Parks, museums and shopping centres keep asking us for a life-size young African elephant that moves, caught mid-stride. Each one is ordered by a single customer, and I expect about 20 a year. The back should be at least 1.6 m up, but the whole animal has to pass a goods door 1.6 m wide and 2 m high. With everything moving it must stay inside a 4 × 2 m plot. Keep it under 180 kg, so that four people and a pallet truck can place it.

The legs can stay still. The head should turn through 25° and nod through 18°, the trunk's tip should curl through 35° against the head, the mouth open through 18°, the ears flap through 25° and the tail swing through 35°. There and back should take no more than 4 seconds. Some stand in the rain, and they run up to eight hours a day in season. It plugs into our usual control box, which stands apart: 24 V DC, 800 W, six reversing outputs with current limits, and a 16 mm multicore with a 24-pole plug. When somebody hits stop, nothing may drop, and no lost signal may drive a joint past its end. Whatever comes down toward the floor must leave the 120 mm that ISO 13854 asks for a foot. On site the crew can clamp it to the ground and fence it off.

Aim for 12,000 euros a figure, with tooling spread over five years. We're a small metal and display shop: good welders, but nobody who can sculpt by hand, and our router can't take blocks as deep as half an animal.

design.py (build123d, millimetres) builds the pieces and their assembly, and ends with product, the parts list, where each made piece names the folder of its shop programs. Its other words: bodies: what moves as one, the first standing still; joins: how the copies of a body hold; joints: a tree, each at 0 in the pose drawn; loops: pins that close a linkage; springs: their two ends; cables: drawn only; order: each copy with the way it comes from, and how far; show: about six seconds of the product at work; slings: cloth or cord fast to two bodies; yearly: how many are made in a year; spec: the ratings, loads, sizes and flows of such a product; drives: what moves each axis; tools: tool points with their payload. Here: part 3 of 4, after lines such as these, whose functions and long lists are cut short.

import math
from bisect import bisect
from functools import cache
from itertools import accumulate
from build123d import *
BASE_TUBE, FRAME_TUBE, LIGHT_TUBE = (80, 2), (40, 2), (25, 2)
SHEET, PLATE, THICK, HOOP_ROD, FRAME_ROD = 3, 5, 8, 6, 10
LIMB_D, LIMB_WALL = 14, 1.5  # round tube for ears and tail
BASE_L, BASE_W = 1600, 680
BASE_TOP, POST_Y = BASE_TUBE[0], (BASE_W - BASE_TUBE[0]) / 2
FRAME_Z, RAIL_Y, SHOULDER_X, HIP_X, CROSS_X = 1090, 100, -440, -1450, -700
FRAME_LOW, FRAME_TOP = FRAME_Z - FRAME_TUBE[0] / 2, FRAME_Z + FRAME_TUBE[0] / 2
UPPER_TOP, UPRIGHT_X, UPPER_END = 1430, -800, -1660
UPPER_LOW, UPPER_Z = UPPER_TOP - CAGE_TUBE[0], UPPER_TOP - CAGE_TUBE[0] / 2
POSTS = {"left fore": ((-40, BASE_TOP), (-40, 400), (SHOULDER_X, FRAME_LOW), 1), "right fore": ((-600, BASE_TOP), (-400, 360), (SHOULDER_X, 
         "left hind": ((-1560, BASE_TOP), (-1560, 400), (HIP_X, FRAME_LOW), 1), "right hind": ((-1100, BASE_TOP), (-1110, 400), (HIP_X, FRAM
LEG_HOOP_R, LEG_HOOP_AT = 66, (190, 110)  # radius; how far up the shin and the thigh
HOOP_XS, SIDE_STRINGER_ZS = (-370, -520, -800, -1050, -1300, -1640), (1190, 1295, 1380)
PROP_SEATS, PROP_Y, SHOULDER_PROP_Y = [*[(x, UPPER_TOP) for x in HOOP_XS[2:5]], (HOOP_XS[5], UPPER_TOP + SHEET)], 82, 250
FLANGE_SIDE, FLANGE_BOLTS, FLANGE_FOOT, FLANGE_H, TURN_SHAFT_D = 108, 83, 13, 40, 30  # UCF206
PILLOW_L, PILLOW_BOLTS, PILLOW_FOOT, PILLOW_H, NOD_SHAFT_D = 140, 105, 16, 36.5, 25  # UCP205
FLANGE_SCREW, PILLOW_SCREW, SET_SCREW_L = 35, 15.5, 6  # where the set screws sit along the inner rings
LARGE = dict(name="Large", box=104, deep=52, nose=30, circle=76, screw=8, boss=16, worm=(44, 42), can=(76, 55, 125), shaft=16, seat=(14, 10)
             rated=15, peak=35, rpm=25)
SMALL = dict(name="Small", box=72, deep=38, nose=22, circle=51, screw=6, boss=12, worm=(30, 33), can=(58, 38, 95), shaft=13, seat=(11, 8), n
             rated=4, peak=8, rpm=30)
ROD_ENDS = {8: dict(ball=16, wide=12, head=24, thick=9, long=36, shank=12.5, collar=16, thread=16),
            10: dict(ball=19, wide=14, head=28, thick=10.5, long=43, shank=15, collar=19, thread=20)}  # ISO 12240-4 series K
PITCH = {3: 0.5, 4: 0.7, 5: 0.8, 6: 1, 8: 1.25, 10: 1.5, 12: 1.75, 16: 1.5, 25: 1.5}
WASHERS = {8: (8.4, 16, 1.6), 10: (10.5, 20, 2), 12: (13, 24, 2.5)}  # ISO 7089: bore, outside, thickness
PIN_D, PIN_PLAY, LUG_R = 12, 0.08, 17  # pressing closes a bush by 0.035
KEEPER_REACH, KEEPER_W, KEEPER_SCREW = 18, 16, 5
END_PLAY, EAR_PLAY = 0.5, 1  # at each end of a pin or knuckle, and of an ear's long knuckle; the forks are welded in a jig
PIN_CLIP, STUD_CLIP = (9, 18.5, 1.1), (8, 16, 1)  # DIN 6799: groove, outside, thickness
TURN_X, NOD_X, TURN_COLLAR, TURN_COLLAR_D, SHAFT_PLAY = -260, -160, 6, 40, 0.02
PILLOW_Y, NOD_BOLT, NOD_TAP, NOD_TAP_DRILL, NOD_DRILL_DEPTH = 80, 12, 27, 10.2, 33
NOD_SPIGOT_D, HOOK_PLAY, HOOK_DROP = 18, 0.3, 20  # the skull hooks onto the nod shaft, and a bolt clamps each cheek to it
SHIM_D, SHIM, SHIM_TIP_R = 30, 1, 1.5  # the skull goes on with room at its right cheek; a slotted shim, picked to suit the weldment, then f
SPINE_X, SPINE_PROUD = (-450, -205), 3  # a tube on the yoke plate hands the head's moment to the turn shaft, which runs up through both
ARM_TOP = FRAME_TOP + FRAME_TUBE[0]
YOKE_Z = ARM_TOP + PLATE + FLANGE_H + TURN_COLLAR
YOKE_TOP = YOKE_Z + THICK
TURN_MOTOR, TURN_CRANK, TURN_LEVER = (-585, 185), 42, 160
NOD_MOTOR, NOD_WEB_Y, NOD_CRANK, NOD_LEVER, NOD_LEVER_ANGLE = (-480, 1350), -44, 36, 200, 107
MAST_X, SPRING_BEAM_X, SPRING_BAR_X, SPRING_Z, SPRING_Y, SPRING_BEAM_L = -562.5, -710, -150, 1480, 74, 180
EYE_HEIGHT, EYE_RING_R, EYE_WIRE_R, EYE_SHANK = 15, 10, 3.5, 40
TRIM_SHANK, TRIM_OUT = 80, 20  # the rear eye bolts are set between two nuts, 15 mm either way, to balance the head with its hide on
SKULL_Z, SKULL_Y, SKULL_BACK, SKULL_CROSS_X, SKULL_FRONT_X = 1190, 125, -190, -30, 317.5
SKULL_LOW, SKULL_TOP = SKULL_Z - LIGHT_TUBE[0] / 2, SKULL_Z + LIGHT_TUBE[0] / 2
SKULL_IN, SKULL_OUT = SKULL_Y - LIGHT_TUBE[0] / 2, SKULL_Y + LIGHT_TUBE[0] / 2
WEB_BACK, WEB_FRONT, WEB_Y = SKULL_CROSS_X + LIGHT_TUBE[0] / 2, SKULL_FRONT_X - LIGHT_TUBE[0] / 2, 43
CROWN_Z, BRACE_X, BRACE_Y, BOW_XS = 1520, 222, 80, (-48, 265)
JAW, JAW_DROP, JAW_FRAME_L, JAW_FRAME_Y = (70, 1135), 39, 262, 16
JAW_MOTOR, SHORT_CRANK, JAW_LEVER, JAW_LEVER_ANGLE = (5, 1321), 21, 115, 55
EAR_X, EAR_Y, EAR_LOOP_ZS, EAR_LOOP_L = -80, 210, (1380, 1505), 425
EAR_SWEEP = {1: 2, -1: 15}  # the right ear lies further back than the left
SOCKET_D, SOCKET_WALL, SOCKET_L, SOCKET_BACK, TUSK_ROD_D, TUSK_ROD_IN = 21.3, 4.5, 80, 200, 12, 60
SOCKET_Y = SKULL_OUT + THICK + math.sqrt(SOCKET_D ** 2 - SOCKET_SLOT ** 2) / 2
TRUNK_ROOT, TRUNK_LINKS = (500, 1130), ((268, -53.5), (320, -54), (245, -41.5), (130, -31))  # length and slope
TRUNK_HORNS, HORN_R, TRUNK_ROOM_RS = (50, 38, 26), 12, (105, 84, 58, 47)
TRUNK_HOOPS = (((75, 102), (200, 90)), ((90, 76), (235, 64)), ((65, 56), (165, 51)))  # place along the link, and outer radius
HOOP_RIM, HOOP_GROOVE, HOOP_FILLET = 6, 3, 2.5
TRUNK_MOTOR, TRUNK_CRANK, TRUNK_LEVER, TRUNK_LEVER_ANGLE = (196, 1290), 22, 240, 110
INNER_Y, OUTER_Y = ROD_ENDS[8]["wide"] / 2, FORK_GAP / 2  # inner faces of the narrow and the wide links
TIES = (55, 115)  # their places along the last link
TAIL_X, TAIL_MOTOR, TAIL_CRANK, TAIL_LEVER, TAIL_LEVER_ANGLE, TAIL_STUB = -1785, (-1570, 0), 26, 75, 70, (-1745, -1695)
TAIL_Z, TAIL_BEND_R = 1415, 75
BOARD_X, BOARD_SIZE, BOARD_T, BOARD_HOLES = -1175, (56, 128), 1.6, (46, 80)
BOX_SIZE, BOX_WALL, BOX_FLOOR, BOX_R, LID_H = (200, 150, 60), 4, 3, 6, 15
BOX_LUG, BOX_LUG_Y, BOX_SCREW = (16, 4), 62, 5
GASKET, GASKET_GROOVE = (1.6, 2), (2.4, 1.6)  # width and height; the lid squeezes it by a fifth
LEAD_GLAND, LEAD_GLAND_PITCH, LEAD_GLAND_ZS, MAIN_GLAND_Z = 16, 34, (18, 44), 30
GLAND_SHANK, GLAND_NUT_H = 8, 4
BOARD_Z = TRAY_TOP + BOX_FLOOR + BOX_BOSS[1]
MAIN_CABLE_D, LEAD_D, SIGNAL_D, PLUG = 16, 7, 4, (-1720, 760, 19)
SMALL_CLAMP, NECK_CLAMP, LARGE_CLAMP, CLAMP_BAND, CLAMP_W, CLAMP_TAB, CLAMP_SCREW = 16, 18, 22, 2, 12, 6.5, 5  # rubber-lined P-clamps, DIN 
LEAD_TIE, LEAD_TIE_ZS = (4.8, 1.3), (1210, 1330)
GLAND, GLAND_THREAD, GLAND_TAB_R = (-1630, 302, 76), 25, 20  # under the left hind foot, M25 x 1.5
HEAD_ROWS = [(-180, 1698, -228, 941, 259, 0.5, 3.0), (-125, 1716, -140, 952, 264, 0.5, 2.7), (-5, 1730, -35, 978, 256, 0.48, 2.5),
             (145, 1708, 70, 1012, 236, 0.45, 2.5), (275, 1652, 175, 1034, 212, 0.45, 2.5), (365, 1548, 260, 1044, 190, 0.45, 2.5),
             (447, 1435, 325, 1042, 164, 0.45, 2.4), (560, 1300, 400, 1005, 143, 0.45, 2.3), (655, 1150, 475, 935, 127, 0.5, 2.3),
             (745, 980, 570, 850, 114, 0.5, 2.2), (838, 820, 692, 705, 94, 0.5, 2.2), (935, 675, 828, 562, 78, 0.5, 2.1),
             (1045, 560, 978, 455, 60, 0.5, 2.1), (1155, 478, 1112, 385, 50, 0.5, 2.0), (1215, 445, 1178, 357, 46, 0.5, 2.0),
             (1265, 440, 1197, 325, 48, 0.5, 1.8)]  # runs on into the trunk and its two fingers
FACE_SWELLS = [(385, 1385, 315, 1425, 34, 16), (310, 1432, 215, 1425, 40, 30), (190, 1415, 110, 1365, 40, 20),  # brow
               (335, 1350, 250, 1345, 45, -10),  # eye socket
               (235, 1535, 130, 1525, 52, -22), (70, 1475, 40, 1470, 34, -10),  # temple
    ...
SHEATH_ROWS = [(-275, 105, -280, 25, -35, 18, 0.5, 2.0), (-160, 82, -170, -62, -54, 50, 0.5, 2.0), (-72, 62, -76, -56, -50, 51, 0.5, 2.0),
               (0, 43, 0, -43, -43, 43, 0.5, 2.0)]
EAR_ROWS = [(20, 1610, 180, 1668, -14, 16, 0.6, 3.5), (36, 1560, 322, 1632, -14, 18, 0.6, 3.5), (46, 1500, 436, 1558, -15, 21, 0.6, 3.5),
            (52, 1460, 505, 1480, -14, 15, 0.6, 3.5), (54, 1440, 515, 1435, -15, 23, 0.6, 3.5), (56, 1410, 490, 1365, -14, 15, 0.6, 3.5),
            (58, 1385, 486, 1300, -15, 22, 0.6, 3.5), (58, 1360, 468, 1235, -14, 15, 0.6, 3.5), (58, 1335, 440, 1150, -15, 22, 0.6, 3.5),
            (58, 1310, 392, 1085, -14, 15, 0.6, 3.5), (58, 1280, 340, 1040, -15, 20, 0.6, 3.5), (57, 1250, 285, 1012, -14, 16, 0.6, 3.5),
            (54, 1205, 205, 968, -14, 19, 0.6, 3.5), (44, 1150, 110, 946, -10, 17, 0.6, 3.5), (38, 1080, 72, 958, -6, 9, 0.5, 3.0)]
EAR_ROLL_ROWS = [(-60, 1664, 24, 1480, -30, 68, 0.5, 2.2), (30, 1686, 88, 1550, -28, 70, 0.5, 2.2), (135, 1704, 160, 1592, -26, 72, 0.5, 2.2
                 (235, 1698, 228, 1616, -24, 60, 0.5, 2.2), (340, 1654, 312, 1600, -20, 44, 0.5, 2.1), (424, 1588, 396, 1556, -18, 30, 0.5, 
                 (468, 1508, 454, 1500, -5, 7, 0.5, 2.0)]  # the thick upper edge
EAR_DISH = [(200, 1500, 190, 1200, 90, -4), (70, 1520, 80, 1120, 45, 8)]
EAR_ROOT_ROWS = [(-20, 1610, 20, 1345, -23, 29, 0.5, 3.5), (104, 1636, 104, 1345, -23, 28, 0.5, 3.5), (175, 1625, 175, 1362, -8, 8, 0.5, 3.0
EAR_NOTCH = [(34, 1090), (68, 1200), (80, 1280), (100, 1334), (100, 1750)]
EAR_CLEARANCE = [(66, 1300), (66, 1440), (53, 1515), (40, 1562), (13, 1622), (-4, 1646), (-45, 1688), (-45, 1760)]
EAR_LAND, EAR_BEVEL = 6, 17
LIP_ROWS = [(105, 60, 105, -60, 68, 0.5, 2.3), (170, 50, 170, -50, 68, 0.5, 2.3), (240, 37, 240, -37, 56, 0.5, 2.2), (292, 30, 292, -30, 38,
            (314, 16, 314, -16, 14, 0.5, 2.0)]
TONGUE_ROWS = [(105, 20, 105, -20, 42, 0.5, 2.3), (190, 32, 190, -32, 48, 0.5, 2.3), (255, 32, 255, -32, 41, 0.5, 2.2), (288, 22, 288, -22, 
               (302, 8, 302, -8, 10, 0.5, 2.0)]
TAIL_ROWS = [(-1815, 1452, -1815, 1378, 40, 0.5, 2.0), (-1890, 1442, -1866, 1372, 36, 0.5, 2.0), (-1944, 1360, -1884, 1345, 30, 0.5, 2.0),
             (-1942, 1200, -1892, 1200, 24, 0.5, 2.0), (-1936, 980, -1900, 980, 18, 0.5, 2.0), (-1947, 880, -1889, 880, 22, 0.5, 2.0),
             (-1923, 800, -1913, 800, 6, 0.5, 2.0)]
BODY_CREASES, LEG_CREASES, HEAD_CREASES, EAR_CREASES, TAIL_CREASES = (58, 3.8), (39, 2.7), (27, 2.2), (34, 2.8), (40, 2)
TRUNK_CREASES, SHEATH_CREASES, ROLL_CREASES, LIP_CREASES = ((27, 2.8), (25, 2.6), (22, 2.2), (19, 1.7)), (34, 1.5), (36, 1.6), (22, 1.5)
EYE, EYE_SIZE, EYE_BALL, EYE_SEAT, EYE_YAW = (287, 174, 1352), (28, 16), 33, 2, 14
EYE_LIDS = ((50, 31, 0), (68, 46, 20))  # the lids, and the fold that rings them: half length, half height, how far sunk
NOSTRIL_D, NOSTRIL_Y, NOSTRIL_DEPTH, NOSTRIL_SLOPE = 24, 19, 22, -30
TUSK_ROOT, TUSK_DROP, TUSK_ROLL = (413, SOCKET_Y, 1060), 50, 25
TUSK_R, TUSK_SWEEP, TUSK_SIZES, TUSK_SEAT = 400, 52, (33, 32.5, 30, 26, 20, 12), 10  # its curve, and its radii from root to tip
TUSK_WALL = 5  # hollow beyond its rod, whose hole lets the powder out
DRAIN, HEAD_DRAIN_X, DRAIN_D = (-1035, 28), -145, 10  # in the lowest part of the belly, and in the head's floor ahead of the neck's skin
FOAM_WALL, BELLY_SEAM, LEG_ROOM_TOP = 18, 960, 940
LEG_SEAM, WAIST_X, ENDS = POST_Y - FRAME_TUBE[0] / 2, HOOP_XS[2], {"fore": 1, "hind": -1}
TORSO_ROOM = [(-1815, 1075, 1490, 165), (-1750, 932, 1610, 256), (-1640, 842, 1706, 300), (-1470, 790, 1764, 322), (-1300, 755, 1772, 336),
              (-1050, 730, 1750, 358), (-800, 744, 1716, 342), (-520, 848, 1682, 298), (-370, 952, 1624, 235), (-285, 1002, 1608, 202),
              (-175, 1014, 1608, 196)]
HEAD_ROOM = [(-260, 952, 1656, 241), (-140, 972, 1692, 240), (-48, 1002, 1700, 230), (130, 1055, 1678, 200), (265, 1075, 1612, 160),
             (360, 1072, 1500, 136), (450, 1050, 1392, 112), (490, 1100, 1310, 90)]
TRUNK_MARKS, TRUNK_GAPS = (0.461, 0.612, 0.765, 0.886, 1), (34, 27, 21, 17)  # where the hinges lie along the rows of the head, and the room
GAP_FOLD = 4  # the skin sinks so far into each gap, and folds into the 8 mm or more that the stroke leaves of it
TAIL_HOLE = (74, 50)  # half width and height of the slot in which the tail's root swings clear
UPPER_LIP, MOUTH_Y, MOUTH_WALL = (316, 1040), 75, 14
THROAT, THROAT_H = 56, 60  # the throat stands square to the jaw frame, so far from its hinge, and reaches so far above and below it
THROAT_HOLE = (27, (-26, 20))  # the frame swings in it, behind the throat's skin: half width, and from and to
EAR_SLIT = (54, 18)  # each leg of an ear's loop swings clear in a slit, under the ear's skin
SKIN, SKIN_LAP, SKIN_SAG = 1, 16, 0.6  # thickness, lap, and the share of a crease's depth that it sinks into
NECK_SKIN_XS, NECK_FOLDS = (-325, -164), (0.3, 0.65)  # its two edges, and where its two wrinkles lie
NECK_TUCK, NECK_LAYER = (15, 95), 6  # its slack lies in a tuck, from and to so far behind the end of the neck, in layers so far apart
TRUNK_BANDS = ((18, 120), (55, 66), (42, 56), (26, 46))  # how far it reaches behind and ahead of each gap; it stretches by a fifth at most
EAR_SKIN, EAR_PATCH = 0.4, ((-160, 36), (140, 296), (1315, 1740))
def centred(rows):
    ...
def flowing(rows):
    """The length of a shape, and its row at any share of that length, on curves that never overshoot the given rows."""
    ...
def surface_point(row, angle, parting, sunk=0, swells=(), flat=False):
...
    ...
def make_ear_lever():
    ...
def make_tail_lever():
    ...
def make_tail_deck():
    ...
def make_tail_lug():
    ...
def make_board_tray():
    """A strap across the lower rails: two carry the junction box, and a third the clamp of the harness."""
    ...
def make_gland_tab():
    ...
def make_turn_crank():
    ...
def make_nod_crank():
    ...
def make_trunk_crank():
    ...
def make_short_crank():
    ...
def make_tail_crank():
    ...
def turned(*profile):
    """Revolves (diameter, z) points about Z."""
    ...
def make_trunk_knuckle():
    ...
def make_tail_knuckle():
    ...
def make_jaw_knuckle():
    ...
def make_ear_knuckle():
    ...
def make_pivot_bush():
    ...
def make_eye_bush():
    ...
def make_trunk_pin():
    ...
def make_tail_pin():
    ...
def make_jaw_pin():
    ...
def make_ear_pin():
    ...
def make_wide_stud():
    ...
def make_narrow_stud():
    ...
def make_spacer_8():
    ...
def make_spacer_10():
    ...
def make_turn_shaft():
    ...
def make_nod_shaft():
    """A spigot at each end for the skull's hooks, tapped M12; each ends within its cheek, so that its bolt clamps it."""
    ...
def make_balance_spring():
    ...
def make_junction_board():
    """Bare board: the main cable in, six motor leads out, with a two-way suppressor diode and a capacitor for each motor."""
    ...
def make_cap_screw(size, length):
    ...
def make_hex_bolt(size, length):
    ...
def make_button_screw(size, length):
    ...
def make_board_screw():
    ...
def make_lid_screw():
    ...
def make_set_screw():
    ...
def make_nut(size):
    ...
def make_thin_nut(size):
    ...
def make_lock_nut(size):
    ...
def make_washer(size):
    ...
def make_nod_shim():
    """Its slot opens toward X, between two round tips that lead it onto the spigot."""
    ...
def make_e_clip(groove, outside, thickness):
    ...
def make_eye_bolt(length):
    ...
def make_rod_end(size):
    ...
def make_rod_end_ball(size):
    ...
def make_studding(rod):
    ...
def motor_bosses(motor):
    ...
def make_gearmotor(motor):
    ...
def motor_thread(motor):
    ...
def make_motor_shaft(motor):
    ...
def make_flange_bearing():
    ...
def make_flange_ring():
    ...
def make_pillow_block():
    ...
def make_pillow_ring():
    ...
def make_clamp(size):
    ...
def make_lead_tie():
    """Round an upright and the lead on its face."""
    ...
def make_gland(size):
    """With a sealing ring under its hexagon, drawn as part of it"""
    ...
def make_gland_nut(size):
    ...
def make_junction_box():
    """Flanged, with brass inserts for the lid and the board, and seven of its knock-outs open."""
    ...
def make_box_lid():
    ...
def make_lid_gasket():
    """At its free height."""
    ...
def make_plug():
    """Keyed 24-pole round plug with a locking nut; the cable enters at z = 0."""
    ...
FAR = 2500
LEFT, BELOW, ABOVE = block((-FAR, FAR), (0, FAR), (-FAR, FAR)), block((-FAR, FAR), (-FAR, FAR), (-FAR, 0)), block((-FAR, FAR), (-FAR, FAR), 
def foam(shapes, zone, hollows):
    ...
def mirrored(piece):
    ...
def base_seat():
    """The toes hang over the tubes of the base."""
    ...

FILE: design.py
def post_groove(name):
    foot, knee, top, _ = POSTS[name]
    half, shin, thigh = FRAME_TUBE[0] / 2, slope(foot, knee), slope(knee, top)
    corners = [(polar(foot, 10, shin + 180), 180, shin), (knee, (shin + thigh) / 2 + 90, 90 + (thigh - shin) / 2), (top, 180, thigh)]
    edges = [[polar(at, side * half / math.sin(math.radians(tilt)), way) for at, way, tilt in corners] for side in SIDES]
    bar = block((top[0] - half, top[0] + half), (-10, POST_Y + half), (FRAME_LOW - 1, FRAME_TOP))
    return [slot(edges[0] + edges[1][::-1], -10, POST_Y + half), bar]


def cable_ways():
    (x, y, _), r = GLAND, GLAND_TAB_R + 1
    return [block((x - r, 2 - BASE_L), (-10, y + r), (40, 130)), block((HIP_X - 85, HIP_X - 25), (-10, y + 2), (LEG_ROOM_TOP - 30, FRAME_LOW - 10))]


def quarter_form(name):
    """A quarter of the back and flank, with the outer half of its leg."""
    end = name.split()[1]
    zone = block((-FAR, FAR), (0, FAR), (BELLY_SEAM, FAR)) + block((-FAR, FAR), (LEG_SEAM, FAR), (-FAR, FAR))
    tail_hole = Solid.extrude(on((TAIL_X, 0, TAIL_Z), X) * SlotOverall(2 * TAIL_HOLE[0], 2 * TAIL_HOLE[1]).face(), -120 * X)
    hollows = [torso_room(end), leg_room(name), base_seat(), *post_groove(name)]
    return [torso(end), leg(name)], zone, hollows + [tail_hole] * (end == "hind") + cable_ways() * (name == "left hind")


@cache
def underside(end):
    return torso(end) & block((-FAR, FAR), (-LEG_SEAM, LEG_SEAM), (0, BELLY_SEAM + 10))


def underside_form(end):
    drains = [Pos(DRAIN[0], side * DRAIN[1]) * round_bar(DRAIN_D, BELLY_SEAM + 10) for side in SIDES if end == "hind"]
    return [underside(end)], Pos(0, 0, BELLY_SEAM) * BELOW, [torso_room(end), *drains]


def inner_leg_form(name):
    """The inner half of a leg; its top is coped to the belly."""
    half = leg(name) & block((-FAR, FAR), (0, LEG_SEAM + 10), (0, BELLY_SEAM))
    return [half - torso(name.split()[1])], block((-FAR, FAR), (-FAR, LEG_SEAM), (-FAR, FAR)), [leg_room(name), base_seat()]


def trunk_span(k):
    return TRUNK_MARKS[k] + TRUNK_GAPS[k] / HEAD_LENGTH, TRUNK_MARKS[k + 1]


def tusk_bore():
    """The tusk's seat in its sheath, and the way for its rod."""
    wide, narrow = 2 * TUSK_SIZES[0] + 0.4, TUSK_ROD_D + 5
    return TUSK_AXES[1] * turned((0, SOCKET_L - SOCKET_BACK - 5), (narrow, SOCKET_L - SOCKET_BACK - 5), (narrow, -TUSK_SEAT), (wide, -TUSK_SEAT), (wide, 300), (0, 300))


def ear_slits():
    """The foam is slit to go over the loop, and glued shut; that cut is left out"""
    return [Solid.extrude(on((EAR_X, EAR_Y, z), Y) * SlotOverall(*EAR_SLIT).face(), 80 * Y) for z in EAR_LOOP_ZS]


def mouth_outline(wall=0):
    """In side view, from behind the lower lip up the throat and down the palate; with wall, the back of the mouth's lining."""
    top, low = ((JAW_PLACE * Pos(THROAT - wall, 0, z)).position for z in (THROAT_H + wall, -THROAT_H - wall))
    palate = slope((top.X, top.Z), UPPER_LIP)
    front = polar(polar(UPPER_LIP, wall, palate + 90), 60, palate)
    return [(low.X, BELLY_SEAM), (low.X, low.Z), (top.X, top.Z), front, (front[0], BELLY_SEAM)]


def face(**details):
    return hide(centred(HEAD_ROWS), HEAD_CREASES, around=64, span=(0, TRUNK_MARKS[0]), swells=FACE_SWELLS, cleft=forehead, **details)


def eyelid(length, height, sunk):
    with BuildPart() as lid:
        with BuildSketch():
            Ellipse(length, height)
            split(bisect_by=Plane.XZ)
        revolve(axis=Axis.X)
    return Pos(EYE) * Rot(0, 0, -EYE_YAW) * Pos(0, -sunk) * lid.part


def head_form():
    sheath = Pos(TUSK_ROOT) * Rot(0, TUSK_DROP, 0) * hide(SHEATH_ROWS, SHEATH_CREASES, around=20)
    outer = (face() & LEFT) + sheath + (eyelid(*EYE_LIDS[0]) + eyelid(*EYE_LIDS[1]))
    outer -= Solid.extrude(EYES[1] * Ellipse(EYE_SIZE[0] + 0.2, EYE_SIZE[1] + 0.2).face(), Y * 100)
    trunk_way = LINKS[0] * Pos(-110, 0) * Rot(0, 90, 0) * round_bar(2 * TRUNK_ROOM_RS[0], 150)
    ear_pocket = block((EAR_X - 28, EAR_X + 28), (-10, EAR_Y + LUG_R + 1), (SKULL_TOP - 10, CROWN_Z + 12))
    socket = [polar(polar(end, way * 6, -TUSK_DROP), edge * way * SOCKET_D, 90 - TUSK_DROP) for end, way in zip(SOCKET_ENDS, (-1, 1)) for edge in SIDES]
    tusk_plate = Solid.extrude(upright((0, 0), -10) * belt(*tusk_plate_wheels(3)), (SKULL_OUT + THICK + 11) * Y)
    skull = room(HEAD_ROOM) - slot(mouth_outline(MOUTH_WALL), -FAR, FAR)
    throat_hole = JAW_PLACE * block((THROAT - 2 * MOUTH_WALL, THROAT + MOUTH_WALL), (-10, THROAT_HOLE[0]), THROAT_HOLE[1])
    drain = Pos(HEAD_DRAIN_X, 0) * round_bar(DRAIN_D, HEAD_ROOM[2][1])
    hollows = [skull, trunk_way, ear_pocket, tusk_plate, slot(socket, -10, SOCKET_Y + SOCKET_D / 2), slot(mouth_outline(), -10, MOUTH_Y), throat_hole, drain]
    return [outer], LEFT, [*hollows, *ear_slits(), tusk_bore()]


def nostril():
    return Pos(xz(TRUNK_TIP, NOSTRIL_Y)) * Rot(0, 90 - NOSTRIL_SLOPE, 0) * turned(
        (0, -NOSTRIL_DEPTH), (NOSTRIL_D - 10, -NOSTRIL_DEPTH), (NOSTRIL_D, -5), (NOSTRIL_D + 6, 2), (NOSTRIL_D + 6, 200), (0, 200))


def trunk_form(k):
    outer = hide(centred(HEAD_ROWS), TRUNK_CREASES[k], around=28, span=trunk_span(k), swells=FACE_SWELLS)
    length, first, axis = TRUNK_LINKS[k][0], 2 * TRUNK_ROOM_RS[k], LINKS[k] * Rot(0, 90, 0)
    if k == 3:
        plates = LINKS[k] * Solid.extrude(Pos(0, 0, 10) * belt(*tip_link_wheels()), (0, 0, -10 - OUTER_Y - PLATE))
        return [outer], LEFT, [axis * turned((0, -30), (first, -30), (first, 18), (first - 40, 50), (0, 50)), plates, nostril()]
    last = 2 * TRUNK_ROOM_RS[k + 1]
    seats = [(2 * (radius - depth), at + way * reach) for at, radius in TRUNK_HOOPS[k]
             for way, reach, depth in ((-1, 15, HOOP_GROOVE), (-1, PLATE / 2, HOOP_GROOVE), (-1, PLATE / 2, 0), (1, PLATE / 2, 0), (1, PLATE / 2, HOOP_GROOVE), (1, 15, HOOP_GROOVE))]
    return [outer], LEFT, [axis * turned((0, -40), (first, -40), (first, 20), *seats, (last, length - 20), (last, length + 40), (0, length + 40))]


@cache
def ear_root(proud=0):
    """The thick upper edge and the root under it, as they run on into the head."""
    row_at = flowing(EAR_ROOT_ROWS)[1]
    return hide(EAR_ROLL_ROWS, ROLL_CREASES, around=20, proud=proud) + banded([plain(grown(row_at(k / 6), proud), 48) for k in range(7)])


def ear_swing():
    """The room that the head takes from the ear's root over the whole swing."""
    def section(y):
        shift = (abs(y) - EAR_LAND) * math.tan(math.radians(EAR_BEVEL))
        return Wire.make_polygon([(-EAR_LOOP_L, y, EAR_CLEARANCE[0][1]), *[(x + shift, y, z) for x, z in EAR_CLEARANCE], (-EAR_LOOP_L, y, EAR_CLEARANCE[-1][1])])
    return Solid.make_loft([section(y) for y in (-100, -EAR_LAND, EAR_LAND, 100)], ruled=True)

@cache
def ear():
    blade = hide(EAR_ROWS, EAR_CREASES, around=32, swells=EAR_DISH, flat=True)
    notch = slot([(0, EAR_NOTCH[0][1]), *EAR_NOTCH, (0, EAR_NOTCH[-1][1])], -100, 100)
    return (blade - notch) + (ear_root() - ear_swing())


def ear_form(way):
    """The front (1) or the back (-1) of the right ear; the tube loop lies between the two."""
    return [ear()], LEFT if way > 0 else Rot(0, 0, 180) * LEFT, [EAR_LOOP_PLACE * channel(ear_loop_path(), LIMB_D / 2)]


def lip_form():
    return [hide(centred(LIP_ROWS), LIP_CREASES, around=20)], BELOW, [channel(jaw_frame_path(), FRAME_ROD / 2)]


def tongue_form():
    return [smooth(centred(TONGUE_ROWS))], ABOVE, [channel(jaw_frame_path(), FRAME_ROD / 2)]


def tail_form():
    return [hide(centred(TAIL_ROWS), TAIL_CREASES, around=12)], LEFT, [upright((TAIL_X, TAIL_Z)) * channel(tail_core_path(), LIMB_D / 2)]


def make_left_fore_quarter():
    return foam(*quarter_form("left fore"))


def make_left_hind_quarter():
    return foam(*quarter_form("left hind"))


def make_right_fore_quarter():
    return mirrored(foam(*quarter_form("right fore")))


def make_right_hind_quarter():
    return mirrored(foam(*quarter_form("right hind")))


def make_chest():
    return foam(*underside_form("fore"))


def make_belly():
    return foam(*underside_form("hind"))


def make_left_fore_inner():
    return foam(*inner_leg_form("left fore"))


def make_left_hind_inner():
    return foam(*inner_leg_form("left hind"))


def make_right_fore_inner():
    return mirrored(foam(*inner_leg_form("right fore")))


def make_right_hind_inner():
    return mirrored(foam(*inner_leg_form("right hind")))


@cache
def make_left_head():
    return foam(*head_form())


def make_right_head():
    return mirrored(make_left_head())


@cache
def make_left_trunk_1():
    return foam(*trunk_form(0))


def make_right_trunk_1():
    return mirrored(make_left_trunk_1())


@cache
def make_left_trunk_2():
    return foam(*trunk_form(1))


def make_right_trunk_2():
    return mirrored(make_left_trunk_2())


@cache
def make_left_trunk_3():
    return foam(*trunk_form(2))


def make_right_trunk_3():
    return mirrored(make_left_trunk_3())


@cache
def make_left_trunk_4():
    return foam(*trunk_form(3))


def make_right_trunk_4():
    return mirrored(make_left_trunk_4())


@cache
def make_right_ear_front():
    return foam(*ear_form(1))


@cache
def make_right_ear_back():
    return foam(*ear_form(-1))


def make_left_ear_front():
    return mirrored(make_right_ear_front())


def make_left_ear_back():
    return mirrored(make_right_ear_back())


def make_lower_lip():
    return foam(*lip_form())


def make_tongue():
    return foam(*tongue_form())


@cache
def make_left_tail():
    return foam(*tail_form())


def make_right_tail():
    return mirrored(make_left_tail())


# ---------------------------------------------------------------- skin

def row_place(share):
    """At the middle of a row of the head, with x square to the row and toward the trunk's tip."""
    top, bottom = head_row(share)[:2], head_row(share)[2:4]
    return upright([(a + b) / 2 for a, b in zip(top, bottom)], 0, slope(bottom, top) - 90)


def neck_fold(skin):
    """The sections of the neck's skin: forward on the neck, tucked back, and forward again onto the head. skin: 0 for its inner face, SKIN for its outer."""
    (length, body_row), (front, rear) = flowing(torso_rows("fore")), NECK_TUCK
    neck = [body_row(1 - (front + (rear - front) * k / 3) / length) for k in range(6)]
    between = lambda t: [a + (b - a) * t for a, b in zip(neck[3], head_row(0))]

    def turn(row, way, layer, outside):
        moved = [size + way * (2 + outside) * (k in (0, 2)) for k, size in enumerate(row)]
        return [(moved, (layer + 0.5) * NECK_LAYER + SKIN / 2 + up * (1 + outside / 2)) for up in (-1, 1)]

    tuck = [*[(row, skin) for row in neck[::-1]], *turn(neck[0], 1, 0, SKIN - skin), *[(row, NECK_LAYER + SKIN - skin) for row in neck[:4]], *turn(neck[3], -1, 1, skin)]
    marks = [(0, 0), *[(t + step, depth) for t in NECK_FOLDS for step, depth in ((-0.08, 0), (0, HEAD_CREASES[1]), (0.08, 0))]]
    span = [(between(t), 2 * NECK_LAYER * (1 - t) + skin - depth) for t, depth in marks]
    lap = [(head_row(k * 2 * SKIN_LAP / HEAD_LENGTH), skin) for k in range(4)]
    return [outline([surface_point(row, a, 0, -proud) for a in angles(64)]) for row, proud in tuck + span + lap]


def neck_band(more=0):
    return block((NECK_SKIN_XS[0] - more, NECK_SKIN_XS[1] + more), (-FAR, FAR), (-FAR, FAR))


def make_neck_skin():
    return foam([looped(neck_fold(SKIN) + neck_fold(0)[::-1])], neck_band(), [])


def trunk_fold(k, skin):
    """The sections of the wrinkled trunk on both sides of gap k, with or without the skin on it."""
    lengths = [(HEAD_CREASES, (0, TRUNK_MARKS[0])), *[(creases, trunk_span(j)) for j, creases in enumerate(TRUNK_CREASES)]]
    near = [TRUNK_MARKS[k] + way * 2 * (reach + 3 * SKIN_LAP) / HEAD_LENGTH for way, reach in zip((-1, 1), TRUNK_BANDS[k])]
    behind, ahead = (creased(centred(HEAD_ROWS), creases, around=28, span=span, swells=FACE_SWELLS, cleft=lambda *_: -skin, deep=SKIN_SAG, within=near)
                     for creases, span in lengths[k:k + 2])
    fold = plain(head_row((TRUNK_MARKS[k] + trunk_span(k)[0]) / 2), 28, GAP_FOLD - skin, FACE_SWELLS)
    return [*behind, fold, *ahead]


def trunk_band(k, more=0):
    behind, ahead = TRUNK_BANDS[k]
    return row_place(TRUNK_MARKS[k]) * block((-behind - more, ahead + more), (-FAR, FAR), (-FAR, FAR))


def trunk_skin(k):
    return foam([looped(trunk_fold(k, SKIN) + trunk_fold(k, 0)[::-1])], trunk_band(k), [])


def make_trunk_skin_1():
    return trunk_skin(0)


def make_trunk_skin_2():
    return trunk_skin(1)


def make_trunk_skin_3():
    return trunk_skin(2)


def make_trunk_skin_4():
    return trunk_skin(3)


def make_tail_skin():
    """Lies inside the rump round the tail's opening, and on the tail's root round its core."""
    with BuildPart() as part:
        with BuildSketch():
            RectangleRounded(2 * (TAIL_HOLE[0] + SKIN_LAP), 2 * (TAIL_HOLE[1] + SKIN_LAP), TAIL_HOLE[1] + SKIN_LAP - 5)
            Circle(LIMB_D / 2, mode=Mode.SUBTRACT)
        extrude(amount=SKIN)
    return part.part


def make_throat_skin():
    """Lies on the throat, and round both legs of the jaw frame; it is slit between them to go over the frame, and glued shut"""
    with BuildPart() as part:
        with BuildSketch():
            RectangleRounded(2 * (MOUTH_Y - 2), 2 * (THROAT_H - 2), SKIN_LAP)
            with Locations(*[(side * JAW_FRAME_Y, 0) for side in SIDES]):
                Circle(FRAME_ROD / 2, mode=Mode.SUBTRACT)
        extrude(amount=SKIN)
    return part.part


@cache
def temple(skin):
    return face(proud=skin, deep=SKIN_SAG, within=(0, 0.15)) & ear_patch(2 * SKIN_LAP)


def ear_patch(more=0):
    return block(*[(low - more, high + more) for low, high in EAR_PATCH])


def ear_pad(side, skin=0):
    """The side of the head with the ear's root on it, with or without the skin; drawn at +Y."""
    return temple(skin) + Pos(EAR_X, EAR_Y) * Rot(0, 0, 90 + EAR_SWEEP[side]) * ear_root(skin).mirror(Plane.XZ)


def ear_skin(side):
    return foam([ear_pad(side, EAR_SKIN)], ear_patch(), [ear_pad(side)])


def make_left_ear_skin():
    return ear_skin(1)


def make_right_ear_skin():
    return mirrored(ear_skin(-1))


# ---------------------------------------------------------------- tusks and eyes

def make_tusk():
    """Leaves its sheath along Z and curves toward X."""
    turn = lambda angle: Pos(TUSK_R, 0, 0) * Rot(0, angle, 0) * Pos(-TUSK_R, 0, 0)
    places = [turn(TUSK_SWEEP * k / (len(TUSK_SIZES) - 1)) for k in range(len(TUSK_SIZES))]
    with BuildPart() as part:
        for place, radius in zip(places, TUSK_SIZES):
            with BuildSketch(Plane(place)):
                Circle(radius)
        loft()
        fillet(part.faces().filter_by(GeomType.PLANE).sort_by(Axis.Z)[-1].edges(), TUSK_SIZES[-1] - 3)
        for place, radius in zip(places[1:-1], TUSK_SIZES[1:-1]):
            with BuildSketch(Plane(place)):
                Circle(radius - TUSK_WALL)
        loft(mode=Mode.SUBTRACT)
        with BuildSketch():
            Circle(TUSK_SIZES[0])
        extrude(amount=-TUSK_SEAT)
        with BuildSketch(Plane.XY.offset(-TUSK_SEAT)):
            Circle(TUSK_ROD_D / 2 + 0.15)
        extrude(amount=TUSK_SEAT + TUSK_ROD_IN + 4 * TUSK_WALL, mode=Mode.SUBTRACT)
    return part.part


def make_eye():
    with BuildPart() as part:
        with BuildSketch():
            Ellipse(*EYE_SIZE)
        extrude(amount=EYE_BALL)
        with Locations((0, 0, -EYE_SEAT)):
            Sphere(EYE_BALL, rotation=(0, 90, 0), mode=Mode.INTERSECT)
    return part.part


if __name__ == "__main__":
    assembly = Compound(children=[
        *[place * make_base_rail() for place in BASE_CORNERS[::2]],  # Base rail
        *[place * make_base_bar() for place in BASE_CORNERS[1::2]],  # Base bar
        Pos(GLAND) * Pos(0, 0, -THICK) * make_gland_tab(),  # Gland tab-1
        SHINS["left fore"] * make_left_fore_shin(),  # Left fore shin-1
        SHINS["right fore"] * make_right_fore_shin(),  # Right fore shin-1
        SHINS["left hind"] * make_left_hind_shin(),  # Left hind shin-1
        SHINS["right hind"] * make_right_hind_shin(),  # Right hind shin-1
        THIGHS["left fore"] * make_left_fore_thigh(),  # Left fore thigh-1
        THIGHS["right fore"] * make_right_fore_thigh(),  # Right fore thigh-1
        THIGHS["left hind"] * make_left_hind_thigh(),  # Left hind thigh-1
        THIGHS["right hind"] * make_right_hind_thigh(),  # Right hind thigh-1
        *[posts[name] * Pos(at, 0) * Rot(0, 90, 0) * make_leg_hoop() for posts, at in zip((SHINS, THIGHS), LEG_HOOP_AT) for name in POSTS],  # Leg hoop
        *[across(x, FRAME_Z, TUBES["girdle bar"][1]) * make_girdle_bar() for x in (SHOULDER_X, HIP_X)],  # Girdle bar
        *[Pos(HIP_X + FRAME_TUBE[0] / 2, side * RAIL_Y, FRAME_Z) * make_lower_rail() for side in SIDES],  # Lower rail
        across(CROSS_X, FRAME_Z, TUBES["lower cross"][1]) * make_lower_cross(),  # Lower cross-1
        *[Pos(ARM_BACK, side * FLANGE_BOLTS / 2, (FRAME_TOP + ARM_TOP) / 2) * make_neck_arm() for side in SIDES],  # Neck arm
        *[Pos(TURN_X + x, y, FRAME_TOP) * make_arm_sleeve() for x, y in FLANGE_HOLES],  # Arm sleeve
        *[Pos(TURN_X, 0, z) * make_bearing_plate() for z in (ARM_TOP, FRAME_TOP - PLATE)],  # Bearing plate
        Pos(*TURN_MOTOR, ARM_TOP) * make_turn_motor_plate(),  # Turn motor plate-1
        *[on((x, side * RAIL_Y, FRAME_TOP), X, Z) * make_upright() for x in (UPRIGHT_X, HIP_X) for side in SIDES],  # Upright
        *[Pos(UPPER_END, side * RAIL_Y, UPPER_Z) * make_upper_rail() for side in SIDES],  # Upper rail
        *[across(x, UPPER_Z, TUBES["upper cross"][1]) * make_upper_cross() for x in (UPRIGHT_X, HIP_X)],  # Upper cross
        Pos(TAIL_X, 0, UPPER_TOP) * make_tail_deck(),  # Tail deck-1
        Pos(TAIL_STUB[0], 0, TAIL_PIVOT.at.Z) * make_tail_stub(),  # Tail stub-1
        Pos(TAIL_X, 0, UPPER_TOP - FRAME_TUBE[0] - PLATE) * make_tail_lug(),  # Tail lug-1
        *[Pos(x, 0, FRAME_TOP) * make_board_tray() for x in TRAY_XS],  # Board tray
        STAYS[0] * make_hoop_stay_1(),  # Hoop stay 1-1
        STAYS[1] * make_hoop_stay_2(),  # Hoop stay 2-1
        STAYS[2] * make_hoop_stay_3(),  # Hoop stay 3-1
        STAYS[3] * make_hoop_stay_4(),  # Hoop stay 4-1
        STAYS[4] * make_hoop_stay_5(),  # Hoop stay 5-1
        PROPS[0] * make_hoop_prop_1(),  # Hoop prop 1-1
        PROPS[1] * make_hoop_prop_2(),  # Hoop prop 2-1
        PROPS[2] * make_hoop_prop_3(),  # Hoop prop 3-1
        PROPS[3] * make_hoop_prop_4(),  # Hoop prop 4-1
        *[upright(SHOULDER_PROP[0], side * SHOULDER_PROP_Y, slope(*SHOULDER_PROP)) * Rot(0, 90, 0) * make_shoulder_prop() for side in SIDES],  # Shoulder prop
        *[place * make_half_hoop_1() for place in HOOPS[0]],  # Half hoop 1
        *[place * make_half_hoop_2() for place in HOOPS[1]],  # Half hoop 2
        *[place * make_half_hoop_3() for place in HOOPS[2]],  # Half hoop 3
        *[place * make_half_hoop_4() for place in HOOPS[3]],  # Half hoop 4
        *[place * make_half_hoop_5() for place in HOOPS[4]],  # Half hoop 5
        *[place * make_half_hoop_6() for place in HOOPS[5]],  # Half hoop 6
        upright((0, 0)) * make_back_stringer(),  # Back stringer-1
        upright((0, 0)) * make_belly_stringer(),  # Belly stringer-1
        *[on((0, 0, z), side * Z) * make_side_stringer() for side in SIDES for z in SIDE_STRINGER_ZS],  # Side stringer
        Pos(TURN_X, 0, YOKE_Z) * make_yoke_plate(),  # Yoke plate-1
        Pos(TURN_X, 0, YOKE_Z) * make_turn_shaft(),  # Turn shaft-1
        Pos(SPINE_X[0], 0, YOKE_TOP + FRAME_TUBE[0] / 2) * make_yoke_spine(),  # Yoke spine-1
        upright(NOD_MOTOR, NOD_WEB_Y + PLATE) * make_yoke_web(),  # Yoke web-1
        on((MAST_X, MAST_Y, YOKE_TOP), X, Z) * make_mast(),  # Mast-1
        Pos(SPRING_BEAM_X + LIGHT_TUBE[0] / 2, MAST_Y, SPRING_Z) * make_spring_arm(),  # Spring arm-1
        on((SPRING_BEAM_X, -SPRING_BEAM_L / 2, SPRING_Z), X) * make_spring_beam(),  # Spring beam-1
        on(xz(NOD), Y) * make_nod_shaft(),  # Nod shaft-1
        *[Pos(SKULL_BACK, side * SKULL_Y, SKULL_Z) * make_skull_rail() for side in SIDES],  # Skull rail
        across(SKULL_CROSS_X, SKULL_Z, 2 * SKULL_IN) * make_skull_cross(),  # Skull cross-1
        across(SKULL_FRONT_X, SKULL_Z, 2 * SKULL_OUT) * make_skull_front(),  # Skull front-1
        *[upright(NOD, y) * make_skull_cheek() for y in (SKULL_IN, PLATE - SKULL_IN)],  # Skull cheek
        *[upright(BRACE[0], side * BRACE_Y, slope(*BRACE)) * make_skull_brace() for side in SIDES],  # Skull brace
        on((SPRING_BAR_X, PLATE - SKULL_IN, SPRING_Z), X) * make_spring_bar(),  # Spring bar-1
        *[place * Pos(0, 0, -LIGHT_TUBE[0]) * make_eye_sleeve() for place in EYE_SEATS],  # Eye sleeve
        upright(NOD_EYE, NOD_ROD.eye.Y - BALL_10) * make_nod_lever(),  # Nod lever-1
        Pos(EAR_X, 0, CROWN_Z) * make_crown_plate(),  # Crown plate-1
        *[on((EAR_X, side * EAR_Y, SKULL_TOP), Z, side * X) * make_ear_lug() for side in SIDES],  # Ear lug
        upright(TRUNK_MOTOR, WEB_Y) * make_trunk_motor_plate(),  # Trunk motor plate-1
        upright(JAW_MOTOR, PLATE - WEB_Y) * make_jaw_motor_plate(),  # Jaw motor plate-1
        *[upright((SKULL_FRONT_X, SKULL_Z), y) * make_tusk_plate() for y in (SKULL_OUT + THICK, -SKULL_OUT)],  # Tusk plate
        *[place * make_tusk_socket() for place in SOCKETS],  # Tusk socket
        on((BOW_XS[0], 0, 0), X) * make_head_bow_1(),  # Head bow 1-1
        on((BOW_XS[1], 0, 0), X) * make_head_bow_2(),  # Head bow 2-1
        *[place * make_link_plate_1() for place in LINK_PLATES[0]],  # Link plate 1
        *[place * make_link_plate_2() for place in LINK_PLATES[1]],  # Link plate 2
        *[place * make_link_plate_3() for place in LINK_PLATES[2]],  # Link plate 3
        *[place * make_link_plate_4() for place in LINK_PLATES[3]],  # Link plate 4
        *[LINKS[3] * Pos(at, 0, -OUTER_Y) * make_link_tie() for at in TIES],  # Link tie
        LINK_HOOPS[0][0] * make_trunk_hoop_1(),  # Trunk hoop 1-1
        LINK_HOOPS[1][0] * make_trunk_hoop_2(),  # Trunk hoop 2-1
        LINK_HOOPS[2][0] * make_trunk_hoop_3(),  # Trunk hoop 3-1
        LINK_HOOPS[0][1] * make_front_hoop_1(),  # Front hoop 1-1
        LINK_HOOPS[1][1] * make_front_hoop_2(),  # Front hoop 2-1
        LINK_HOOPS[2][1] * make_front_hoop_3(),  # Front hoop 3-1
        *[upright(eye) * make_wide_stud() for eye in BAR_ENDS[0]],  # Wide stud
        *[upright(eye) * make_narrow_stud() for eye in BAR_ENDS[1] + BAR_ENDS[2]],  # Narrow stud
        *[place * make_coupling_bar_1() for place in BARS[0]],  # Coupling bar 1
        *[place * make_coupling_bar_2() for place in BARS[1]],  # Coupling bar 2
        *[place * make_coupling_bar_3() for place in BARS[2]],  # Coupling bar 3
        *[on(eye, -out) * make_eye_bush() for eye, out in BAR_EYES],  # Eye bush
        *[on(eye + out * (PLATE + END_PLAY), out) * make_e_clip(*STUD_CLIP) for eye, out in BAR_EYES],  # Stud clip
        *[pivot.knuckle * make_trunk_knuckle() for pivot in TRUNK_PIVOTS],  # Trunk knuckle
        TAIL_PIVOT.knuckle * make_tail_knuckle(),  # Tail knuckle-1
        *[pivot.knuckle * make_jaw_knuckle() for pivot in (JAW_PIVOT, ROOT_PIVOT)],  # Jaw knuckle
        *[pivot.knuckle * make_ear_knuckle() for pivot in EAR_PIVOTS],  # Ear knuckle
        *[pivot.pin * make_trunk_pin() for pivot in TRUNK_PIVOTS],  # Trunk pin
        TAIL_PIVOT.pin * make_tail_pin(),  # Tail pin-1
        *[pivot.pin * make_jaw_pin() for pivot in (JAW_PIVOT, ROOT_PIVOT)],  # Jaw pin
        *[pivot.pin * make_ear_pin() for pivot in EAR_PIVOTS],  # Ear pin
        *[place * make_pivot_bush() for pivot in PIVOTS for place in pivot.bushes],  # Pivot bush
        *[pivot.clip * make_e_clip(*PIN_CLIP) for pivot in PIVOTS],  # Pin clip
        *[pivot.keeper * make_pin_keeper() for pivot in PIVOTS],  # Pin keeper
        *[pivot.screw * make_button_screw(KEEPER_SCREW, 8) for pivot in PIVOTS],  # Keeper screw
        JAW_PLACE * make_jaw_frame(),  # Jaw frame-1
        upright(JAW, JAW_ROD.eye.Y + BALL_8 + PLATE, JAW_LEVER_ANGLE) * make_jaw_lever(),  # Jaw lever-1
        *[EARS[side] * EAR_LOOP_PLACE * make_ear_loop() for side in SIDES],  # Ear loop
        *[Pos(rod.pivot + Z * BALL_8) * Rot(0, 0, EAR_LEVER_ANGLES[side]) * make_ear_lever() for side, rod in zip(SIDES, EAR_RODS)],  # Ear lever
        upright((TAIL_X, TAIL_Z)) * make_tail_core(),  # Tail core-1
        Pos(TAIL_ROD.pivot + Z * BALL_8) * Rot(0, 0, TAIL_LEVER_ANGLE) * make_tail_lever(),  # Tail lever-1
        *[place * make_flange_bearing() for place in FLANGES],  # Flange bearing
        *[place * make_flange_ring() for place in FLANGES],  # Flange bearing ring
        *[place * make_pillow_block() for place in PILLOWS],  # Pillow block
        *[place * make_pillow_ring() for place in PILLOWS],  # Pillow block ring
        *[place * make_set_screw() for place in SET_SCREWS],  # Set screw
        *[place * make_hex_bolt(10, 90) for place in FLANGE_HEADS],  # Flange bolt
        *[place * Pos(0, 0, WASHERS[10][2]) * make_hex_bolt(10, 40) for place in PILLOW_HEADS],  # Pillow bolt
        *[place * make_washer(10) for place in PILLOW_HEADS],  # Washer M10
        *[place * make_lock_nut(10) for place in FLANGE_NUTS],  # Flange nut
        *[on((*at, YOKE_Z), -Z) * make_lock_nut(10) for at in PILLOW_HOLES],  # Pillow nut
        on(xz(NOD, -NOD_SHOULDERS[-1]), -Y, -Z) * make_nod_shim(),  # Nod shim-1
        *[place * make_washer(12) for place in NOD_WASHERS],  # Nod washer
        *[place * Pos(0, 0, WASHERS[12][2]) * make_hex_bolt(12, 25) for place in NOD_WASHERS],  # Nod bolt
        *[place * make_eye_bolt(TRIM_SHANK) for place in EYE_BOLTS[:2]],  # Trim eye bolt
        *[place * make_thin_nut(8) for place in EYE_SEATS[:2]],  # Trim nut
        *[place * make_eye_bolt(EYE_SHANK) for place in EYE_BOLTS[2:]],  # Eye bolt
        *[place * Pos(0, 0, -LIGHT_TUBE[0]) * Rot(180, 0, 0) * make_lock_nut(8) for place in EYE_SEATS],  # Eye bolt nut
        *[place * make_balance_spring() for place in SPRINGS[:2]],  # Balance spring
        *[drive.case * make_gearmotor(LARGE) for drive in LARGE_DRIVES],  # Large gearmotor
        *[drive.shaft * make_motor_shaft(LARGE) for drive in LARGE_DRIVES],  # Large gearmotor shaft
        *[place * make_button_screw(8, 16) for drive in LARGE_DRIVES for place in drive.screws],  # Large motor screw
        *[drive.washer * make_washer(10) for drive in LARGE_DRIVES],  # Large shaft washer
        *[drive.nut * make_nut(10) for drive in LARGE_DRIVES],  # Large shaft nut
        *[drive.case * make_gearmotor(SMALL) for drive in SMALL_DRIVES],  # Small gearmotor

        *[drive.shaft * make_motor_shaft(SMALL) for drive in SMALL_DRIVES],  # Small gearmotor shaft
        *[place * make_button_screw(6, 12) for drive in SMALL_DRIVES for place in drive.screws],  # Small motor screw
        *[drive.washer * make_washer(8) for drive in SMALL_DRIVES],  # Small shaft washer
        *[drive.nut * make_nut(8) for drive in SMALL_DRIVES],  # Small shaft nut
        TURN_DRIVE.crank * make_turn_crank(),  # Turn crank-1
        NOD_DRIVE.crank * make_nod_crank(),  # Nod crank-1
        TRUNK_DRIVE.crank * make_trunk_crank(),  # Trunk crank-1
        *[drive.crank * make_short_crank() for drive in (JAW_DRIVE, EAR_DRIVE)],  # Short crank
        TAIL_DRIVE.crank * make_tail_crank(),  # Tail crank-1
        *[rod.drive.spacer * make_spacer_10() for rod in NECK_RODS],  # Spacer 10
        *[drive.spacer * make_spacer_8() for drive in (TRUNK_DRIVE, *SMALL_DRIVES)],  # Spacer 8
        *[rod.crank_bolt * make_cap_screw(10, 40) for rod in NECK_RODS],  # Crank bolt M10
        *[rod.crank_bolt * make_cap_screw(8, 35) for rod in (TRUNK_ROD, JAW_ROD, TAIL_ROD)],  # Crank bolt M8
        RIGHT_EAR_ROD.crank_bolt * Pos(0, 0, WASHERS[8][2]) * make_cap_screw(8, 50),  # Ear crank bolt-1
        *[rod.lever_bolt * make_cap_screw(10, 35) for rod in NECK_RODS],  # Lever bolt M10
        *[rod.lever_bolt * make_cap_screw(8, 30) for rod in LIGHT_RODS[1:]],  # Lever bolt M8
        TRUNK_ROD.lever_bolt * make_cap_screw(8, 35),  # Trunk lever bolt-1
        *[rod.lever_nut * make_lock_nut(10) for rod in NECK_RODS],  # Lever nut M10
        *[rod.lever_nut * make_lock_nut(8) for rod in LIGHT_RODS],  # Lever nut M8
        *[rod.crank_bolt * make_washer(8) for rod in EAR_RODS],  # Washer M8
        *[place * make_rod_end(10) for rod in NECK_RODS for place in rod.ends],  # Rod end M10
        *[place * make_rod_end_ball(10) for rod in NECK_RODS for place in rod.ends],  # Rod end ball M10
        *[place * make_thin_nut(10) for rod in NECK_RODS for place in rod.nuts],  # Rod nut M10
        *[place * make_rod_end(8) for rod in LIGHT_RODS for place in rod.ends],  # Rod end M8
        *[place * make_rod_end_ball(8) for rod in LIGHT_RODS for place in rod.ends],  # Rod end ball M8
        *[place * make_thin_nut(8) for rod in LIGHT_RODS for place in rod.nuts],  # Rod nut M8
        TURN_ROD.studding * make_studding(TURN_ROD),  # Turn rod-1
        NOD_ROD.studding * make_studding(NOD_ROD),  # Nod rod-1
        TRUNK_ROD.studding * make_studding(TRUNK_ROD),  # Trunk rod-1
        JAW_ROD.studding * make_studding(JAW_ROD),  # Jaw rod-1
        LEFT_EAR_ROD.studding * make_studding(LEFT_EAR_ROD),  # Left ear rod-1
        RIGHT_EAR_ROD.studding * make_studding(RIGHT_EAR_ROD),  # Right ear rod-1
        TAIL_ROD.studding * make_studding(TAIL_ROD),  # Tail rod-1
        Pos(BOARD_X, 0, BOARD_Z) * make_junction_board(),  # Junction board-1
        BOX * make_junction_box(),  # Junction box-1
        *[BOX * Pos(*at, BOX_LUG[1]) * make_button_screw(BOX_SCREW, 10) for at in BOX_LUGS],  # Box screw
        BOX * Pos(0, 0, BOX_SIZE[2]) * make_box_lid(),  # Box lid-1
        BOX * Pos(0, 0, BOX_SIZE[2] + GASKET_GROOVE[1] - GASKET[1]) * make_lid_gasket(),  # Lid gasket-1
        *[BOX * Pos(*at, BOX_SIZE[2] + LID_H) * make_lid_screw() for at in LID_SCREWS],  # Lid screw
        *[BOX * place * make_gland(LEAD_GLAND) for place in LEAD_ENTRIES],  # Lead gland
        *[BOX * place * Pos(0, 0, -BOX_WALL - GLAND_NUT_H) * make_gland_nut(LEAD_GLAND) for place in LEAD_ENTRIES],  # Lead gland nut
        BOX * MAIN_ENTRY * Pos(0, 0, -BOX_WALL - GLAND_NUT_H) * make_gland_nut(GLAND_THREAD),  # Cable gland nut-1
        *[Pos(BOARD_X + x, y, BOARD_Z + BOARD_T) * make_board_screw() for x, y in BOARD_SCREWS],  # Board screw
        *[place * make_clamp(SMALL_CLAMP) for _, size, place in CLAMPS.values() if size == SMALL_CLAMP],  # Cable clamp
        *[place * make_clamp(NECK_CLAMP) for _, size, place in CLAMPS.values() if size == NECK_CLAMP],  # Neck clamp
        CLAMPS["leads"][2] * make_clamp(LARGE_CLAMP),  # Harness clamp-1
        *[place * Pos(0, 0, CLAMP_BAND) * make_button_screw(CLAMP_SCREW, 8) for _, _, place in CLAMPS.values()],  # Clamp screw
        *[Pos(HIP_X, -RAIL_Y, z) * make_lead_tie() for z in LEAD_TIE_ZS],  # Cable tie
        *[place * make_gland(GLAND_THREAD) for place in (Pos(GLAND), BOX * MAIN_ENTRY)],  # Cable gland
        on(PLUG, Y) * make_plug(),  # Plug-1
        make_left_fore_quarter(),  # Left fore quarter-1
        make_left_hind_quarter(),  # Left hind quarter-1
        make_right_fore_quarter(),  # Right fore quarter-1
        make_right_hind_quarter(),  # Right hind quarter-1
        make_chest(),  # Chest-1
        make_belly(),  # Belly-1
        make_left_fore_inner(),  # Left fore inner-1
        make_right_fore_inner(),  # Right fore inner-1
        make_left_hind_inner(),  # Left hind inner-1
        make_right_hind_inner(),  # Right hind inner-1
        make_left_head(),  # Left head-1
        make_right_head(),  # Right head-1
        make_left_trunk_1(),  # Left trunk 1-1
        make_right_trunk_1(),  # Right trunk 1-1
        make_left_trunk_2(),  # Left trunk 2-1
        make_right_trunk_2(),  # Right trunk 2-1
        make_left_trunk_3(),  # Left trunk 3-1
        make_right_trunk_3(),  # Right trunk 3-1
        make_left_trunk_4(),  # Left trunk 4-1
        make_right_trunk_4(),  # Right trunk 4-1
        EARS[1] * make_left_ear_front(),  # Left ear front-1
        EARS[1] * make_left_ear_back(),  # Left ear back-1
        EARS[-1] * make_right_ear_front(),  # Right ear front-1
        EARS[-1] * make_right_ear_back(),  # Right ear back-1
        JAW_PLACE * make_lower_lip(),  # Lower lip-1
        JAW_PLACE * make_tongue(),  # Tongue-1
        make_left_tail(),  # Left tail-1
        make_right_tail(),  # Right tail-1
        make_neck_skin(),  # Neck skin-1
        make_trunk_skin_1(),  # Trunk skin 1-1
        make_trunk_skin_2(),  # Trunk skin 2-1
        make_trunk_skin_3(),  # Trunk skin 3-1
        make_trunk_skin_4(),  # Trunk skin 4-1
        on((TORSO_ROOM[0][0], 0, TAIL_Z), X) * make_tail_skin(),  # Tail skin-1
        JAW_PLACE * on((THROAT, 0, 0), X) * make_throat_skin(),  # Throat skin-1
        make_left_ear_skin(),  # Left ear skin-1
        make_right_ear_skin(),  # Right ear skin-1
        *[place * make_tusk_rod() for place in SOCKETS],  # Tusk rod
        *[place * make_tusk() for place in TUSKS],  # Tusk
        *[EYES[side] * make_eye() for side in SIDES],  # Eye
    ])


# ---------------------------------------------------------------- the product

def n(piece, *numbers):
    return [f"{piece}-{k}" for k in numbers or (1,)]


def every(piece, count):
    return n(piece, *range(1, count + 1))


def ones(*pieces):
    return [f"{piece}-1" for piece in pieces]


def xyz(vector):
    return [round(v, 4) for v in Vector(vector)]


def named(place, suffix):
    return f"{place.capitalize()} {suffix}-1"


# ---- Pieces
def made(names, material="mild steel S235", finish="black paint", **more):
    return {name: {"folder": name.lower().replace(" ", "_"), "material": material, "finish": finish, **more} for name in names}


def thread(size, start, end, male=False):
    return {"male": male, "d": size, "pitch": PITCH[size], "from": list(start), "to": list(end)}


def numbered(piece, count):
    return [f"{piece} {k + 1}" for k in range(count)]


def gearmotor(motor, rating, grams):
    name, (start, tip) = f"worm gear motor 24 V DC {rating}, with park switch and thermal cut-out", motor_thread(motor)
    holes = [thread(motor["screw"], (*at, 0), (*at, -2 * motor["screw"])) for at in motor_bosses(motor)]
    return {f"{motor['name']} gearmotor": {"bought": name, "material": "aluminium A380", "finish": "#8f9398 paint", "grams": grams[0], "threads": holes},
            f"{motor['name']} gearmotor shaft": {"bought": name, "material": "steel C45", "finish": "steel", "grams": grams[1],
                                                 "threads": [thread(motor["nut"], (0, 0, start), (0, 0, tip), True)]}}


def bearing_unit(piece, name, bore, screw_z, grams):
    return {piece: {"bought": name, "material": "cast iron", "finish": "#2b5c9a paint", "grams": grams[0]},
            f"{piece} ring": {"bought": name, "material": "bearing steel 100Cr6", "finish": "steel", "grams": grams[1],
                              "threads": [thread(6, (bore / 2 + SET_SCREW_L, 0, screw_z), (bore / 2, 0, screw_z))]}}


def rod_end(size, grams):
    name, end = f"rod end ISO 12240-4 K M{size}, female", ROD_ENDS[size]
    return {f"Rod end M{size}": {"bought": name, "material": "steel C45", "finish": "zinc steel", "grams": grams[0],
                                 "threads": [thread(size, (end["long"], 0, 0), (end["long"] - end["thread"], 0, 0))]},
            f"Rod end ball M{size}": {"bought": name, "material": "bearing steel 100Cr6", "finish": "steel", "grams": grams[1]}}


def gland(piece, size, grip, grams):
    nylon = {"material": "PA6", "finish": "black plastic"}
    return {piece: {"bought": f"cable gland M{size} x 1.5 for {grip} mm, IP68", **nylon, "grams": grams[0], "threads": [thread(size, (0, 0, 0), (0, 0, -GLAND_SHANK), True)]},
            f"{piece} nut": {"bought": f"lock nut M{size} x 1.5 for a cable gland", **nylon, "grams": grams[1], "threads": [thread(size, (0, 0, GLAND_NUT_H), (0, 0, 0))]}}


def tapped_plate(name):
    thickness, holes = TAPPED[name]
    return made([name], S355, threads=[thread(size, (x, y, thickness), (x, y, 0)) for x, y, size in holes])[name]


def crank_piece(name, drive, size):
    return made([name], S355, "zinc steel", threads=[thread(size, (drive.throw, 0, drive.motor["crank"]), (drive.throw, 0, 0))])


RODS = NECK_RODS + LIGHT_RODS
STANDARD_PARTS = {
    "Set screw": "ISO4026 M6x6", "Flange bolt": "ISO4017 M10x90", "Pillow bolt": "ISO4017 M10x40", "Nod bolt": "ISO4017 M12x25",
    "Flange nut": "ISO7040 M10", "Pillow nut": "ISO7040 M10", "Eye bolt nut": "ISO7040 M8", "Washer M8": "ISO7089 M8", "Washer M10": "ISO7089 M10",
    "Nod washer": "ISO7089 M12", "Large shaft washer": "ISO7089 M10", "Small shaft washer": "ISO7089 M8", "Trim nut": "ISO4035 M8",
    "Large motor screw": "ISO7380 M8x16", "Small motor screw": "ISO7380 M6x12", "Large shaft nut": "ISO4032 M10", "Small shaft nut": "ISO4032 M8",
    "Crank bolt M10": "ISO4762 M10x40", "Crank bolt M8": "ISO4762 M8x35", "Ear crank bolt": "ISO4762 M8x50",
    "Lever bolt M10": "ISO4762 M10x35", "Lever bolt M8": "ISO4762 M8x30", "Trunk lever bolt": "ISO4762 M8x35",
    "Lever nut M10": "ISO7040 M10", "Lever nut M8": "ISO7040 M8", "Rod nut M10": "ISO4035 M10", "Rod nut M8": "ISO4035 M8",
    "Pin clip": "DIN6799 9", "Stud clip": "DIN6799 8", "Board screw": "ISO7045 M3x6", "Clamp screw": "ISO7380 M5x8",
    "Keeper screw": "ISO7380 M5x8", "Box screw": "ISO7380 M5x10", "Lid screw": "ISO7045 M4x25",
    **{f"{rod.name.capitalize()} rod": f"ROD M{rod.size}x{rod.cut}" for rod in RODS}}
HIDE, S355 = "#98928b foam", "structural steel S355"
PIECES = {
    **made(name.capitalize() for name in TUBES),
    **made(["Link tie", "Tusk socket", "Arm sleeve", "Eye sleeve", "Shoulder prop", *numbered("Hoop stay", 5), *numbered("Hoop prop", 4)]),
    **made(["Leg hoop", "Back stringer", "Belly stringer", "Side stringer", *numbered("Half hoop", 6), *numbered("Head bow", 2)]),
    **made(["Ear loop", "Jaw frame", "Tail core"], S355),
    **made(["Bearing plate", "Tail deck", "Yoke web", "Nod lever", "Crown plate", "Trunk motor plate", "Tusk plate", "Jaw lever", "Ear lever", "Tail lever",
            "Link plate 1", "Link plate 3", *numbered("Trunk hoop", 3), *numbered("Front hoop", 3)], S355),
    **{name: tapped_plate(name) for name in TAPPED},
    **made(["Gland tab"], S355, threads=[thread(GLAND_THREAD, (0, 0, THICK), (0, 0, 0))]),
    **made(["Trunk knuckle", "Tail knuckle", "Jaw knuckle", "Ear knuckle", "Wide stud", "Narrow stud", "Turn shaft"], S355),
    **made([*numbered("Coupling bar", 3), "Pin keeper"], S355, "zinc steel"),
    **made(["Spacer 8", "Spacer 10"], "steel C45", "zinc steel"),
    **crank_piece("Turn crank", TURN_DRIVE, 10), **crank_piece("Nod crank", NOD_DRIVE, 10), **crank_piece("Trunk crank", TRUNK_DRIVE, 8),
    **crank_piece("Short crank", JAW_DRIVE, 8), **crank_piece("Tail crank", TAIL_DRIVE, 8),
    **made(["Nod shaft"], "steel C45", "blackened steel", threads=[thread(12, (0, 0, side * tip), (0, 0, side * (tip - NOD_TAP))) for side, tip in NOD_ENDS.items()]),
    **made(["Trunk pin", "Tail pin", "Jaw pin", "Ear pin"], "hardened shaft steel", "blackened steel"),
    **made(["Pivot bush", "Eye bush"], "phosphor bronze", "bronze"),
    **made(["Balance spring"], "spring steel", "zinc steel"),
    **made(["Junction board"], "FR4", "green"),
    **made([f"{side} {part}" for side in ("Left", "Right")
            for part in ("fore quarter", "hind quarter", "fore inner", "hind inner", "head", *numbered("trunk", 4), "ear front", "ear back", "tail")], "foam", HIDE),
    **made(["Chest", "Belly", "Lower lip"], "foam", HIDE),
    **made(["Neck skin", *numbered("Trunk skin", 4), "Tail skin", "Left ear skin", "Right ear skin", "Throat skin"], "fabric", "#98928b fabric"),
    **made(["Tongue"], "foam", "#c0473c foam"),
    **made(["Tusk"], "PA12", "#f1eee4 paint"),
    **made(["Eye"], "resin", "#1c130d paint"),
    **made(["Tusk rod"], "alloy steel 42CrMo4", "zinc steel"),
    **{piece: {"bought": name} for piece, name in STANDARD_PARTS.items()},
    **gearmotor(LARGE, "40 W, 52:1, 15 Nm, 25 rpm, IP53", (2920, 80)), **gearmotor(SMALL, "15 W, 4 Nm, 30 rpm, IP65", (1250, 50)),
    **bearing_unit("Flange bearing", "flange bearing unit UCF206", TURN_SHAFT_D, FLANGE_SCREW, (900, 200)),
    **bearing_unit("Pillow block", "pillow block bearing unit UCP205", NOD_SHAFT_D, PILLOW_SCREW, (660, 140)),
    **rod_end(8, (36, 10)), **rod_end(10, (60, 16)),
    "Nod shim": {"bought": f"slotted shim {NOD_SPIGOT_D} x {SHIM_D} x {SHIM}", "material": "stainless spring steel 301", "finish": "steel", "grams": 3},
